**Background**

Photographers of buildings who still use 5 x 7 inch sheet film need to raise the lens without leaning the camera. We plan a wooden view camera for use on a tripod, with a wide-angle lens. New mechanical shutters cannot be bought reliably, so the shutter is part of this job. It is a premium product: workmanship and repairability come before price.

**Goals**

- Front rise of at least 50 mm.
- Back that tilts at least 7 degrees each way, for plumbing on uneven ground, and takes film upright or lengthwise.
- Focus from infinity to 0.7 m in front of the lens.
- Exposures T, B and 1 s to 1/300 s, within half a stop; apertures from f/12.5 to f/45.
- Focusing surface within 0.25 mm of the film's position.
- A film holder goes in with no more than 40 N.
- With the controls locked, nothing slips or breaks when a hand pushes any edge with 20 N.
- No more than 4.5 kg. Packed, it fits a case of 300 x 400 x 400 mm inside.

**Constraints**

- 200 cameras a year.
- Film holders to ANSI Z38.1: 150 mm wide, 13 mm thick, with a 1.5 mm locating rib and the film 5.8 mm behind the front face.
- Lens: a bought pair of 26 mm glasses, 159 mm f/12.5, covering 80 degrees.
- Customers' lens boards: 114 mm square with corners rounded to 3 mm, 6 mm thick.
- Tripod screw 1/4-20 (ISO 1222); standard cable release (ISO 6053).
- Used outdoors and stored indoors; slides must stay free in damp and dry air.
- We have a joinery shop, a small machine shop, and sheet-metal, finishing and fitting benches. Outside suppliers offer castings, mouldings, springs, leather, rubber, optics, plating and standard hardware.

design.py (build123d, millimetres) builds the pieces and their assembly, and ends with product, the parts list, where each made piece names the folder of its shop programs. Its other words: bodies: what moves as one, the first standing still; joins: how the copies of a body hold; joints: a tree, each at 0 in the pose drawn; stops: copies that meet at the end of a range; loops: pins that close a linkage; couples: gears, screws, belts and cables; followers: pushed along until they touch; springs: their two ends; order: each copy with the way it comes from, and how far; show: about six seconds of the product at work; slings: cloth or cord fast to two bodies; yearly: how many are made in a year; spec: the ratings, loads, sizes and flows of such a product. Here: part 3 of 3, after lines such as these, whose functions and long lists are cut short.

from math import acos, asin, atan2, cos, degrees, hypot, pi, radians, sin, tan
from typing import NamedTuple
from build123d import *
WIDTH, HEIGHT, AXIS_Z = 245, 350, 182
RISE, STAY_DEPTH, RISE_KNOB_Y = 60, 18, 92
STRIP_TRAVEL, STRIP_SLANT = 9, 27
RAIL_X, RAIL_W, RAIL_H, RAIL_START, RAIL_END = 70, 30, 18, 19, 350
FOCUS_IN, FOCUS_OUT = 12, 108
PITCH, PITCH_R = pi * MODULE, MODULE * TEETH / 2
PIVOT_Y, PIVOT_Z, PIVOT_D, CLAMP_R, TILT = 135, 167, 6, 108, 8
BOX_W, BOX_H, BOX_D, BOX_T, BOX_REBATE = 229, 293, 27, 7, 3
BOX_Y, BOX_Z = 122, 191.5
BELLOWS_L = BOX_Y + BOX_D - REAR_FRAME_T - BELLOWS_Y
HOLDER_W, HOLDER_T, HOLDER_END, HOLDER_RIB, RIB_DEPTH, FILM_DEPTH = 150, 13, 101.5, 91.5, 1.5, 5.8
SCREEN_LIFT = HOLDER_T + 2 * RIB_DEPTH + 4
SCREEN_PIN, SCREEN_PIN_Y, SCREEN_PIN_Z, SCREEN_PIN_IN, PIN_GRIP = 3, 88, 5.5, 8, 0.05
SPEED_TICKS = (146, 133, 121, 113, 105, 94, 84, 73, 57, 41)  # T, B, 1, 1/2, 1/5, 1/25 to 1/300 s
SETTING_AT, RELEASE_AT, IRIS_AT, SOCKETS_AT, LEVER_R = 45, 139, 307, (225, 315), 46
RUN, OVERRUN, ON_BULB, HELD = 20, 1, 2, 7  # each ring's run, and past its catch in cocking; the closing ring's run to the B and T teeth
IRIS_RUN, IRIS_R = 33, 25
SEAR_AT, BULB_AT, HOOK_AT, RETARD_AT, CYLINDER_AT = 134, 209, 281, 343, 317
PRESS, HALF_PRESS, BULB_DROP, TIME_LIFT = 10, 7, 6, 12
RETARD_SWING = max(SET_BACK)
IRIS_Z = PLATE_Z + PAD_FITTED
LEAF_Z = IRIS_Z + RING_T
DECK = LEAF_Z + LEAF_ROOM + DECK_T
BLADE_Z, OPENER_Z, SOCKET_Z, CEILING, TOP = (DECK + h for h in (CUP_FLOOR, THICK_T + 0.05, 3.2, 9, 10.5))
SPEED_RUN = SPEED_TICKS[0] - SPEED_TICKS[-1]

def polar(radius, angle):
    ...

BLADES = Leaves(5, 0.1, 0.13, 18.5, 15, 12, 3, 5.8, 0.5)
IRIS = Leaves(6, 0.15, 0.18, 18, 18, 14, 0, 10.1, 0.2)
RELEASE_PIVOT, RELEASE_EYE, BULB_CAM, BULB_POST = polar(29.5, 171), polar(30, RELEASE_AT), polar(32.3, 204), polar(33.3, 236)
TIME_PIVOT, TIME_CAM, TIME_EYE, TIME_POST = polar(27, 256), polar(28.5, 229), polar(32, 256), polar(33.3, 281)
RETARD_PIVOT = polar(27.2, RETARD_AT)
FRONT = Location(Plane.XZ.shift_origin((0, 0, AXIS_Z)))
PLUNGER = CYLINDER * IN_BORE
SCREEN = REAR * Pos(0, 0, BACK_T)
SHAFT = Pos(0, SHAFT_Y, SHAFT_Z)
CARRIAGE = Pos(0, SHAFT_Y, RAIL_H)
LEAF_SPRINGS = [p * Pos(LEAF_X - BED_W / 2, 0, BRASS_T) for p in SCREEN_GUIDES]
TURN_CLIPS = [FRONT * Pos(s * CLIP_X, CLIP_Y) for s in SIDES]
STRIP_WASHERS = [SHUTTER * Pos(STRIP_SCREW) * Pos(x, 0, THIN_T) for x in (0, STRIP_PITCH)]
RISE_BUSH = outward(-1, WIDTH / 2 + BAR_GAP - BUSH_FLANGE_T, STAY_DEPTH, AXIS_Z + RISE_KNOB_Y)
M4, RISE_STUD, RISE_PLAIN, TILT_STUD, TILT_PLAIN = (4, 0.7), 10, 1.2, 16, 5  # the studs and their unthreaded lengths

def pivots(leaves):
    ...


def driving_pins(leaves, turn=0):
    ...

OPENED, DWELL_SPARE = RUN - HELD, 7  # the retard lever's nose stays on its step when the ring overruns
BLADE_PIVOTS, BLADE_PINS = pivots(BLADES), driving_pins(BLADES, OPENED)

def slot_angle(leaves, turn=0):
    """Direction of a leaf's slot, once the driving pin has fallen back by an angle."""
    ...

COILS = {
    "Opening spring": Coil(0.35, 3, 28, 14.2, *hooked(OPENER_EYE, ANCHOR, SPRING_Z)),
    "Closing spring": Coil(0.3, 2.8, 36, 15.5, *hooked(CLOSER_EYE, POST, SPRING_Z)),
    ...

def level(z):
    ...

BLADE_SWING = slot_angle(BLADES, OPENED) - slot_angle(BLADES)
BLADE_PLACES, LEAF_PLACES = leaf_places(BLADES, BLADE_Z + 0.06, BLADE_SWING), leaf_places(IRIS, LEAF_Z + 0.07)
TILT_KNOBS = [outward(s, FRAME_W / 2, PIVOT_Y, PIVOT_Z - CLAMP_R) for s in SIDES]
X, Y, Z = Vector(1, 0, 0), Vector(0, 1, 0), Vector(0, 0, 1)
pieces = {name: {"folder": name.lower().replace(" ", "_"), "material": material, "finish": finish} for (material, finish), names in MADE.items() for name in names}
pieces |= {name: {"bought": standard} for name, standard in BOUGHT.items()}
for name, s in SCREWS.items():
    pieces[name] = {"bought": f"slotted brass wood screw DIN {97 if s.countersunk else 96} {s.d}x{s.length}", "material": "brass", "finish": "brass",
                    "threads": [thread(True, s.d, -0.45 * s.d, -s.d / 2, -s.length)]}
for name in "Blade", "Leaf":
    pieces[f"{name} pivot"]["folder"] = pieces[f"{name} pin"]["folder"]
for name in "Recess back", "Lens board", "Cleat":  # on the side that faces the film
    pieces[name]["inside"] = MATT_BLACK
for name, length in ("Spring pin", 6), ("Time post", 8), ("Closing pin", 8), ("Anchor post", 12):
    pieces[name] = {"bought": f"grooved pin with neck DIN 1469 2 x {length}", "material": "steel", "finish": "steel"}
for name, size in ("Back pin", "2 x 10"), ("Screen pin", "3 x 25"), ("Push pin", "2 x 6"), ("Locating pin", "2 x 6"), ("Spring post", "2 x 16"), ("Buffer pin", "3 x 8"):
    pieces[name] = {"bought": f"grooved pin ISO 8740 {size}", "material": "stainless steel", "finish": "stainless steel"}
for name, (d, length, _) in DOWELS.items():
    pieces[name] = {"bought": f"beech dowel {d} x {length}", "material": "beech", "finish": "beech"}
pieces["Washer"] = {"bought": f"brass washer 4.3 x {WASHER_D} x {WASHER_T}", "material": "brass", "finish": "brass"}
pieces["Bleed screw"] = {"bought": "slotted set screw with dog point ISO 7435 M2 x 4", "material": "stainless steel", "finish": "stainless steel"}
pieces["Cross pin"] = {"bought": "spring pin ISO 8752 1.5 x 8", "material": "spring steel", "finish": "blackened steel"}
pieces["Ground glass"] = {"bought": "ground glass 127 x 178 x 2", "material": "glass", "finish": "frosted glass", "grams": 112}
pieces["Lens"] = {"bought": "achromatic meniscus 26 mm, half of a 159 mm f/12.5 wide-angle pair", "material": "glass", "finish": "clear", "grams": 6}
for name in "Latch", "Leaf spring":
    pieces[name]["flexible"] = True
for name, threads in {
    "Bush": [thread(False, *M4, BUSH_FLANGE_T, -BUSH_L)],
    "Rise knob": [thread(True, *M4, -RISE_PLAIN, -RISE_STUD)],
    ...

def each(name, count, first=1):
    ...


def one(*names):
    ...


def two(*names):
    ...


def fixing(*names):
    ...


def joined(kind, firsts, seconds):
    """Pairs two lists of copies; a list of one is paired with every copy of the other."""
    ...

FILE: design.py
def put(copies, way=None, travel=20):
    copies = [copies] if isinstance(copies, str) else copies
    return {"put": copies, "from": way, "travel": travel} if way else {"put": copies}


def from_sides(copies, travel):
    half = len(copies) // 2
    return [put(copies[:half], -X, travel), put(copies[half:], X, travel)]


def group(name, *steps):
    return {"group": name, "steps": list(steps)}


def at(point=(0, 0), z=DECK):
    """A point of the shutter."""
    return (level(z) * Pos(point)).position

def hinge(name, on, point, span=None, axis=-Y, **more):
    return {"name": name, "type": "hinge", "on": on, "moves": name, "at": point, "axis": axis, **({"range": span} if span else {}), **more}


def slide(name, on, moves, point, axis, span, **more):
    return {"name": name, "type": "slide", "on": on, "moves": moves, "at": point, "axis": axis, "range": span, **more}


def clamp(name, on, point, axis):
    return {"name": name, "type": "screw", "on": on, "moves": name, "at": point, "axis": axis, "pitch": M4[1], "range": [0, 360]}


def stops(joint, *ends):
    return [{"joint": joint, "at": value, "between": pair} for value, *pair in ends]


def slot_loop(leaf, ring, leaves, place, pin):
    return {"type": "slot", "between": [leaf, ring], "at": at(pin, BLADE_Z), "axis": -Y, "along": (place * Pos(polar(1, slot_angle(leaves)))).position - place.position}


def spring(name, start, end):
    return {"copy": f"{name}-1", "from": [start, COILS[name].start], "to": [end, COILS[name].end]}


BLADE_NAMES, LEAF_NAMES = [f"blade {i + 1}" for i in range(BLADES.count)], [f"leaf {i + 1}" for i in range(IRIS.count)]
BLADE_COPIES, BLADE_PIVOT_COPIES, BLADE_PIN_COPIES = (each(name, BLADES.count) for name in ("Blade", "Blade pivot", "Blade pin"))
LEAF_COPIES, LEAF_PIVOT_COPIES, LEAF_PIN_COPIES = (each(name, IRIS.count) for name in ("Iris leaf", "Leaf pivot", "Leaf pin"))
BELLOWS_PANELS, CHEEK_COPIES, UPRIGHT_COPIES = two("Bellows top", "Bellows side"), one("Left cheek", "Right cheek"), one("Left upright", "Right upright")
POSTS, STUDS = one("Spring post", "Time post", "Buffer pin") + two("Anchor post"), one("Release stud") + two("Stud")
FOCUS_RATIO = radians(PITCH_R)
ON_B, ON_1S = (SPEED_TICKS[i] - SPEED_TICKS[0] for i in (1, 2))
LEVERS = {  # each with the pins that are pressed into it
    "bulb tooth": ["Bulb lever-1", "Cam pin-1"], "time hook": ["Time lever-1", "Cam pin-2", "Spring pin-3"],
    "retard": ["Retard lever-1", "Cam pin-3", "Push pin-1"], "release": ["Release lever-1", "Spring pin-2"],
}
TO_MOUTH = X.rotate(Axis.Y, -CYLINDER_AT - 90)
RADIAL = [Z, -X, -Z, X]

product = {
    "name": "Wooden wide-angle view camera",
    "yearly": 200,
    "pieces": pieces,
    "bodies": {
        "bed": one("Sill"),
        "panel": one("Panel head", "Panel foot", "Left stile", "Right stile", "Bar", "Nameplate", "Recess back", "Lens board", "Retainer", "Front frame",
                     "Shutter back", "Locating pin", "Mechanism plate", "Case", "Dial", "Buffer", "Cylinder", "Bleed screw", "Valve flap", *COILS)
        + two("Light trap", "Cleat", "Clip washer", "Strip washer", "Ring nut", "Friction felt", "Socket", "Lens cell", "Lens", "Lens ring", "Cylinder screw")
        + each("Flange", 4) + each("Recess wall", 4) + LEAF_PIVOT_COPIES + POSTS + STUDS + each("Case screw", 3)
        + fixing("Bar screw", "Nameplate screw", "Clip screw", "Strip screw", "Retainer screw", "Bellows screw"),
        "rise knob": one("Rise knob"),
        "left clip": ["Turn clip-1"],
        "right clip": ["Turn clip-2"],
        "strip": one("Slide strip"),
        "carriage": one("Carriage", "Foot", "Top rail") + CHEEK_COPIES + two("Guide plate", "Dowel") + each("Foot dowel", 4) + fixing("Guide screw", "Foot screw", "Cheek screw"),
        "focus knob": one("Shaft", "Focus knob", "Drag washer", "Spacer") + two("Pinion") + each("Cross pin", 3),
        "lock nut": one("Lock nut"),
        "tilt": one("Rear frame", "Back", "Latch", "Back plate") + two("Box side", "Box end", "Pivot screw", "Washer", "Screen guide", "Leaf spring") + each("Bush", 4) + each("Back pin", 8)
        + BELLOWS_PANELS + fixing("Box screw", "Latch screw", "Spring screw"),
        "left knob": ["Tilt knob-1"],
        "right knob": ["Tilt knob-2"],
        "screen": one("Screen frame", "Ground glass") + two("Finger lift") + each("Screen pin", 4) + each("Glass pad", 4) + each("Glass clip", 4) + fixing("Glass screw", "Lift screw"),
        "speed": one("Speed ring"),
        "iris": one("Iris ring") + LEAF_PIN_COPIES,
        "opening ring": one("Opening ring", "Spring pin") + BLADE_PIVOT_COPIES,
        "closing ring": one("Closing ring", "Closing pin", "Dog buffer") + BLADE_PIN_COPIES,
        **LEVERS,
        "piston": one("Piston"),
        **{name: [copy] for name, copy in zip(BLADE_NAMES + LEAF_NAMES, BLADE_COPIES + LEAF_COPIES)},
    },
    "joins": [
        *[join for board in one("Sill", "Tripod board", "Bed tie") for join in joined("glue", [board], two("Rail"))],
        *[join for board in one("Panel head", "Panel foot") for join in joined("glue", [board], one("Left stile", "Right stile", "Light trap"))],
        *joined("glue", each("Flange", 4), each("Recess wall", 4)),
        *joined("glue", one("Recess back"), each("Recess wall", 4)),
        *joined("glue", one("Lens board"), two("Cleat")),
        *[join for end in two("Box end") for join in joined("glue", [end], two("Box side"))],
        *joined("glue", one("Foot"), one("Carriage") + CHEEK_COPIES + each("Foot dowel", 4)),
        *joined("glue", one("Sill"), UPRIGHT_COPIES + each("Sill dowel", 4)),
        *[join for i in (0, 1) for dowel, member in (("Foot dowel", CHEEK_COPIES), ("Sill dowel", UPRIGHT_COPIES)) for join in joined("glue", [member[i]], each(dowel, 2, 2 * i + 1))],
        *joined("glue", one("Front frame"), ["Light trap-2"]),
        *[join for frame in one("Front frame", "Rear frame") for join in joined("glue", [frame], BELLOWS_PANELS)],
        *joined("glue", each("Glass pad", 4), each("Glass clip", 4)),
        *joined("glue", one("Valve flap"), one("Cylinder")),
        *[join for top in two("Bellows top") for join in joined("glue", [top], two("Bellows side"))],
        *joined("press", each("Bush", 5), two("Box side") * 2 + one("Left upright")),
        *joined("press", one("Tripod socket"), one("Tripod board")),
        *joined("press", each("Cross pin", 3), one("Shaft")),
        *joined("glue", two("Dowel"), one("Top rail")),
        *joined("glue", two("Dowel"), CHEEK_COPIES),
        *joined("press", each("Back pin", 8), one("Back")),
        *joined("press", each("Screen pin", 4), one("Screen frame")),
        *joined("press", LEAF_PIVOT_COPIES + STUDS + POSTS, one("Mechanism plate")),
        *joined("press", LEAF_PIN_COPIES, one("Iris ring")),
        *joined("press", BLADE_PIVOT_COPIES + one("Spring pin"), one("Opening ring")),
        *joined("press", BLADE_PIN_COPIES + one("Closing pin"), one("Closing ring")),
        *joined("press", one("Locating pin", "Buffer", "Dog buffer"), one("Shutter back", "Buffer pin", "Closing pin")),
        *[join for lever, *pins in LEVERS.values() for join in joined("press", pins, [lever])],
    ],
    "joints": [
        clamp("rise knob", "bed", RISE_BUSH.position, -X),
        slide("rise", "bed", "panel", FRONT.position, Z, [0, RISE], after={"rise knob": 180}, holds_by=one("Rise knob", "Bar")),
        hinge("left clip", "panel", TURN_CLIPS[0].position, holds_by=["Clip washer-1", "Turn clip-1"]),
        hinge("right clip", "panel", TURN_CLIPS[1].position, holds_by=["Clip washer-2", "Turn clip-2"]),
        slide("strip", "panel", "strip", STRIP_WASHERS[0].position, X.rotate(Axis.Y, -STRIP_SLANT), [-STRIP_TRAVEL, 0], holds_by=one("Strip washer", "Slide strip")),
        slide("focus", "bed", "carriage", CARRIAGE.position, Y, [-FOCUS_IN, FOCUS_OUT]),
        hinge("focus knob", "carriage", SHAFT.position, [-FOCUS_IN / FOCUS_RATIO, FOCUS_OUT / FOCUS_RATIO], -X, after={"lock nut": 180}, holds_by=["Spacer-1", "Guide plate-1"]),
        clamp("lock nut", "focus knob", SHAFT.position, -X),
        hinge("tilt", "carriage", Vector(0, PIVOT_Y, PIVOT_Z), [-TILT, TILT], X, after={"left knob": 180, "right knob": 180}, holds_by=one("Washer", "Left cheek")),
        clamp("left knob", "tilt", TILT_KNOBS[0].position, -X),
        clamp("right knob", "tilt", TILT_KNOBS[1].position, X),
        slide("screen", "tilt", "screen", SCREEN.position, Y, [0, SCREEN_LIFT]),
        hinge("speed", "panel", at(z=TOP), [-SPEED_RUN, 0], holds_by=["Friction felt-2", "Speed ring-1"]),
        hinge("iris", "panel", at(z=IRIS_Z), [-IRIS_RUN, 0], holds_by=one("Friction felt", "Iris ring")),
        hinge("closing ring", "panel", at(), [-HELD - OVERRUN, OPENED], after={"speed": ON_1S, "opening ring": 0}, holds_by=one("Time lever", "Closing ring")),
        hinge("opening ring", "panel", at(z=OPENER_Z), [-RUN - OVERRUN, 0], after={"speed": ON_1S, "closing ring": -HELD - OVERRUN, "release": HALF_PRESS}),
        hinge("release", "panel", at(RELEASE_PIVOT), [0, PRESS], after={"speed": ON_B, "opening ring": 0, "closing ring": OPENED}),
        hinge("bulb tooth", "panel", at(RELEASE_PIVOT), [0, BULB_DROP]),
        hinge("time hook", "panel", at(TIME_PIVOT), [-TIME_LIFT, 0]),
        hinge("retard", "panel", at(RETARD_PIVOT), [0, RETARD_SWING]),
        slide("piston", "panel", "piston", PLUNGER.position, TO_MOUTH, [0, 3.8]),
        *[hinge(name, "opening ring", at(p, BLADE_Z), [-BLADE_SWING - 1, 7]) for name, p in zip(BLADE_NAMES, BLADE_PIVOTS)],
        *[hinge(name, "panel", at(p, LEAF_Z), [-IRIS_RUN / 2 - 1, 1]) for name, p in zip(LEAF_NAMES, pivots(IRIS))],
    ],
    "stops": [
        *stops("rise", (0, "Panel foot-1", "Sill-1"), (RISE, "Bar-1", "Rise knob-1")),
        *stops("strip", (0, "Slide strip-1", "Strip screw-1"), (-STRIP_TRAVEL, "Slide strip-1", "Strip screw-1")),
        *stops("focus", (-FOCUS_IN, "Carriage-1", "Stop screw-1"), (FOCUS_OUT, "Carriage-1", "Stop screw-2")),
        *stops("tilt", (-TILT, "Tilt knob-1", "Left cheek-1"), (TILT, "Tilt knob-1", "Left cheek-1")),
        *stops("screen", (0, "Screen frame-1", "Back-1"), (SCREEN_LIFT, "Screen pin-1", "Screen guide-1")),
        *stops("speed", (0, "Speed ring-1", "Spring post-1"), (-SPEED_RUN, "Speed ring-1", "Spring post-1")),
        *stops("iris", (0, "Iris ring-1", "Mechanism plate-1"), (-IRIS_RUN, "Iris ring-1", "Mechanism plate-1")),
        *stops("closing ring", (-HELD - OVERRUN, "Closing ring-1", "Blade pivot-1"), (OPENED, "Dog buffer-1", "Opening ring-1")),
        *stops("opening ring", (0, "Opening ring-1", "Buffer-1"), (-RUN - OVERRUN, "Opening ring-1", "Case-1")),
        *stops("release", (0, "Release lever-1", "Case-1"), (PRESS, "Release lever-1", "Case-1")),
    ],
    "loops": [
        *[slot_loop(name, "closing ring", BLADES, place, pin) for name, place, pin in zip(BLADE_NAMES, BLADE_PLACES, BLADE_PINS)],
        *[slot_loop(name, "iris", IRIS, place, pin) for name, place, pin in zip(LEAF_NAMES, LEAF_PLACES, driving_pins(IRIS))],
    ],
    "couples": [{"follows": "focus", "drive": "focus knob", "ratio": FOCUS_RATIO, "between": one("Rack", "Pinion")}],
    "followers": [
        {"joint": "bulb tooth", "between": one("Cam pin", "Release lever", "Speed ring"), "toward": 1},
        {"joint": "time hook", "between": ["Cam pin-2", *one("Release lever", "Speed ring")], "toward": 1},
        {"joint": "retard", "between": one("Retard lever", "Closing ring"), "toward": 1},
        {"joint": "piston", "between": one("Piston", "Push pin"), "toward": 1},
    ],
    "slings": [[copy, "panel", "tilt"] for copy in BELLOWS_PANELS],
    "springs": [
        spring("Opening spring", "opening ring", "panel"), spring("Closing spring", "closing ring", "panel"), spring("Release spring", "release", "panel"),
        spring("Bulb spring", "bulb tooth", "panel"), spring("Time spring", "time hook", "panel"), spring("Piston spring", "panel", "piston"),
        *[{"copy": copy, "from": ["tilt", place.position], "to": ["screen", (place * Pos(0, SCREEN_PIN_Y, 3.5)).position]} for copy, place in zip(two("Leaf spring"), LEAF_SPRINGS)],
    ],
    "order": [
        # Bed and uprights
        put("Rail-1"), put(one("Tripod board", "Bed tie"), X), put("Rail-2", X), put("Sill-1", Z, 30), put(fixing("Rail screw"), Z, 30),
        put("Tripod socket-1", Z), put(two("Rack"), Z), put(fixing("Rack screw"), Z), put(fixing("Stop screw"), Z),
        *from_sides(each("Sill dowel", 4), 25), *from_sides(UPRIGHT_COPIES, 20), *from_sides(fixing("Upright screw"), 40), put("Bush-5", -X),
        # Focusing drive
        group("drive", put("Shaft-1"), *from_sides(two("Pinion"), 45), put(two("Cross pin"), Z)),
        put("@drive", Z), put("Carriage-1", Z, 30), *from_sides(two("Guide plate"), 20), *from_sides(fixing("Guide screw"), 20),
        put("Drag washer-1", X), put("Focus knob-1", X), put("Cross pin-3", Z, 10), put("Spacer-1", -X), put("Lock nut-1", -X),
        # Rear standard
        put("Foot-1", Z), put(fixing("Foot screw"), Z, 25), *from_sides(CHEEK_COPIES, 20), *from_sides(each("Foot dowel", 4), 35), *from_sides(fixing("Cheek screw"), 35),
        put("Top rail-1", Z), *from_sides(two("Dowel"), 25),
        # Rising panel
        group("panel", put("Panel foot-1"), put(one("Left stile", "Right stile"), -Y), put("Panel head-1", Y), put("Nameplate-1", -Y), put(fixing("Nameplate screw"), -Y)),
        put("@panel", Z, HEIGHT),
        # Rear box, bellows and back
        group("box", put("Box end-2"), put(two("Box side"), Z), put("Box end-1", Z), put(["Bush-1", "Bush-3"], -X), put(["Bush-2", "Bush-4"], X)),
        group("screen", put("Screen frame-1"), put(each("Screen pin", 2), X), put(each("Screen pin", 2, 3), -X), put("Ground glass-1", Y),
              put(each("Glass pad", 4), Y), put(each("Glass clip", 4), Y), put(two("Finger lift"), Y), put(fixing("Glass screw", "Lift screw"), Y)),
        group("back", put("Back-1"), *[put(each("Back pin", 2, 2 * i + 1), way) for i, way in enumerate([Z, X, -Z, -X])],
              put("@screen", Y), put("Screen guide-1", X), put("Screen guide-2", -X), put(two("Leaf spring"), Y), put(fixing("Spring screw"), Y)),
        group("rear", put("Front frame-1"), put("Light trap-2", -Y), *[put(copy, Y, BELLOWS_L + 10) for copy in BELLOWS_PANELS[:1]],
              *[put(copy, way) for copy, way in zip(BELLOWS_PANELS[1:], (-Z, -X, X))], put("Rear frame-1", Y), put("@box", Y, 50),
              put(each("Box screw", 2), Z, 25), put(each("Box screw", 2, 3), -Z, 25), put("@back", Y),
              put("Latch-1", Z), put("Back plate-1", -Z), put(each("Latch screw", 2), Z), put(each("Latch screw", 2, 3), -Z, 15)),
        put("@rear", Y, BOX_Y + BOX_D + 20), put(fixing("Bellows screw"), -Y), put("Light trap-1", -Y),
        *from_sides(two("Pivot screw"), 25), *from_sides(two("Washer"), 10), *from_sides(two("Tilt knob"), 25),
        # Shutter and lens
        group("iris", put("Iris ring-1"), put(LEAF_PIN_COPIES, -Y)),
        group("closing ring", put("Closing ring-1"), put(BLADE_PIN_COPIES + one("Closing pin"), -Y), put("Dog buffer-1", -Y)),
        group("opening ring", put("Opening ring-1"), put(BLADE_PIVOT_COPIES + one("Spring pin"), Y)),
        *[group(name, put(lever), put(pins, -Y)) for name, (lever, *pins) in LEVERS.items()],
        group("pump", put("Cylinder-1"), put("Bleed screw-1", -TO_MOUTH), put("Valve flap-1", TO_MOUTH), put("Piston spring-1", TO_MOUTH), put("Piston-1", TO_MOUTH)),
        *[group(f"cell {i}", put(f"Lens cell-{i}"), put(f"Lens-{i}", way), put(f"Lens ring-{i}", way)) for i, way in ((1, -Y), (2, Y))],
        group("board", put("Lens board-1"), put(two("Cleat"), -Y)),
        group("shutter", put("Mechanism plate-1"), put(LEAF_PIVOT_COPIES, Y), put(POSTS, -Y), put("Buffer-1", -Y),
              *[put(copy, Y) for copy in reversed(LEAF_COPIES)], put("@iris", Y, 30), put("Friction felt-1", Y),
              put("@closing ring", -Y), *[put(copy, -Y) for copy in BLADE_COPIES], put("@opening ring", -Y),
              *[put(f"@{name}", -Y) for name in LEVERS], put(STUDS, -Y), put("@pump", -Y), *[put(copy, -Y) for copy in two("Cylinder screw")],
              put(one("Opening spring", "Closing spring", "Bulb spring", "Time spring"), -Y), put("Release spring-1", -Y),
              put("Case-1", -Y, 25), put("Shutter back-1", Y), put(each("Case screw", 3) + one("Locating pin"), Y),
              *[put(copy, X.rotate(Axis.Y, -angle)) for copy, angle in zip(two("Socket"), SOCKETS_AT)],
              put("Speed ring-1", -Y), put("Friction felt-2", -Y), put("Dial-1", -Y), put("Ring nut-1", -Y), put("@cell 1", -Y),
              put("@board", Y), put("Ring nut-2", Y), put("@cell 2", Y)),
        # Recessed box
        group("recess", put("Recess back-1"), *[put(copy, way) for name in ("Recess wall", "Flange") for copy, way in zip(each(name, 4), RADIAL)],
              put("@shutter", -Y, 100), put(one("Retainer", "Slide strip"), -Y, 80), put(two("Strip washer"), -Y, 80), put(fixing("Retainer screw", "Strip screw"), -Y, 90)),
        put("@recess", -Y, 100), put("Bar-1", -Y, 30), put(fixing("Bar screw"), -Y), put("Rise knob-1", -X), put(two("Turn clip"), -Y), put(two("Clip washer"), -Y), put(fixing("Clip screw"), -Y),
    ],

    "show": [
        {"move": {"rise knob": 180, "lock nut": 180, "left knob": 180, "right knob": 180}, "seconds": 0.4},
        {"move": {"rise": 35, "focus knob": 80 / FOCUS_RATIO}, "seconds": 1.4},
        {"move": {"tilt": 6}, "seconds": 0.5},
        {"move": {"rise": 0, "tilt": 0, "focus knob": 48 / FOCUS_RATIO}, "seconds": 1.2},
        {"move": {"speed": ON_1S, "iris": -9}, "seconds": 0.6},
        {"move": {"closing ring": OPENED, "opening ring": 0, "release": HALF_PRESS}, "seconds": 0.2},
        {"move": {"opening ring": -RUN, "closing ring": -HELD}, "seconds": 0.4},
        {"move": {"release": 0, "screen": HOLDER_T}, "seconds": 0.4},
        {"move": {"release": HALF_PRESS}, "seconds": 0.2},
        {"move": {"opening ring": 0}, "seconds": 0.2},
        {"move": {"closing ring": 0}, "seconds": 1},
        {"move": {"closing ring": OPENED}, "seconds": 0.2},
    ],
    "spec": {"size": [WIDTH + 23, RAIL_END, HEIGHT], "grams": 3800, "mates": [["Tripod socket-1", "1/4-20"], ["Socket-1", "M3"]],
             "work": [{"drive": "focus knob", "by": "finger", "out": "focus", "travel": FOCUS_IN + FOCUS_OUT, "newtons": 5}]},
}
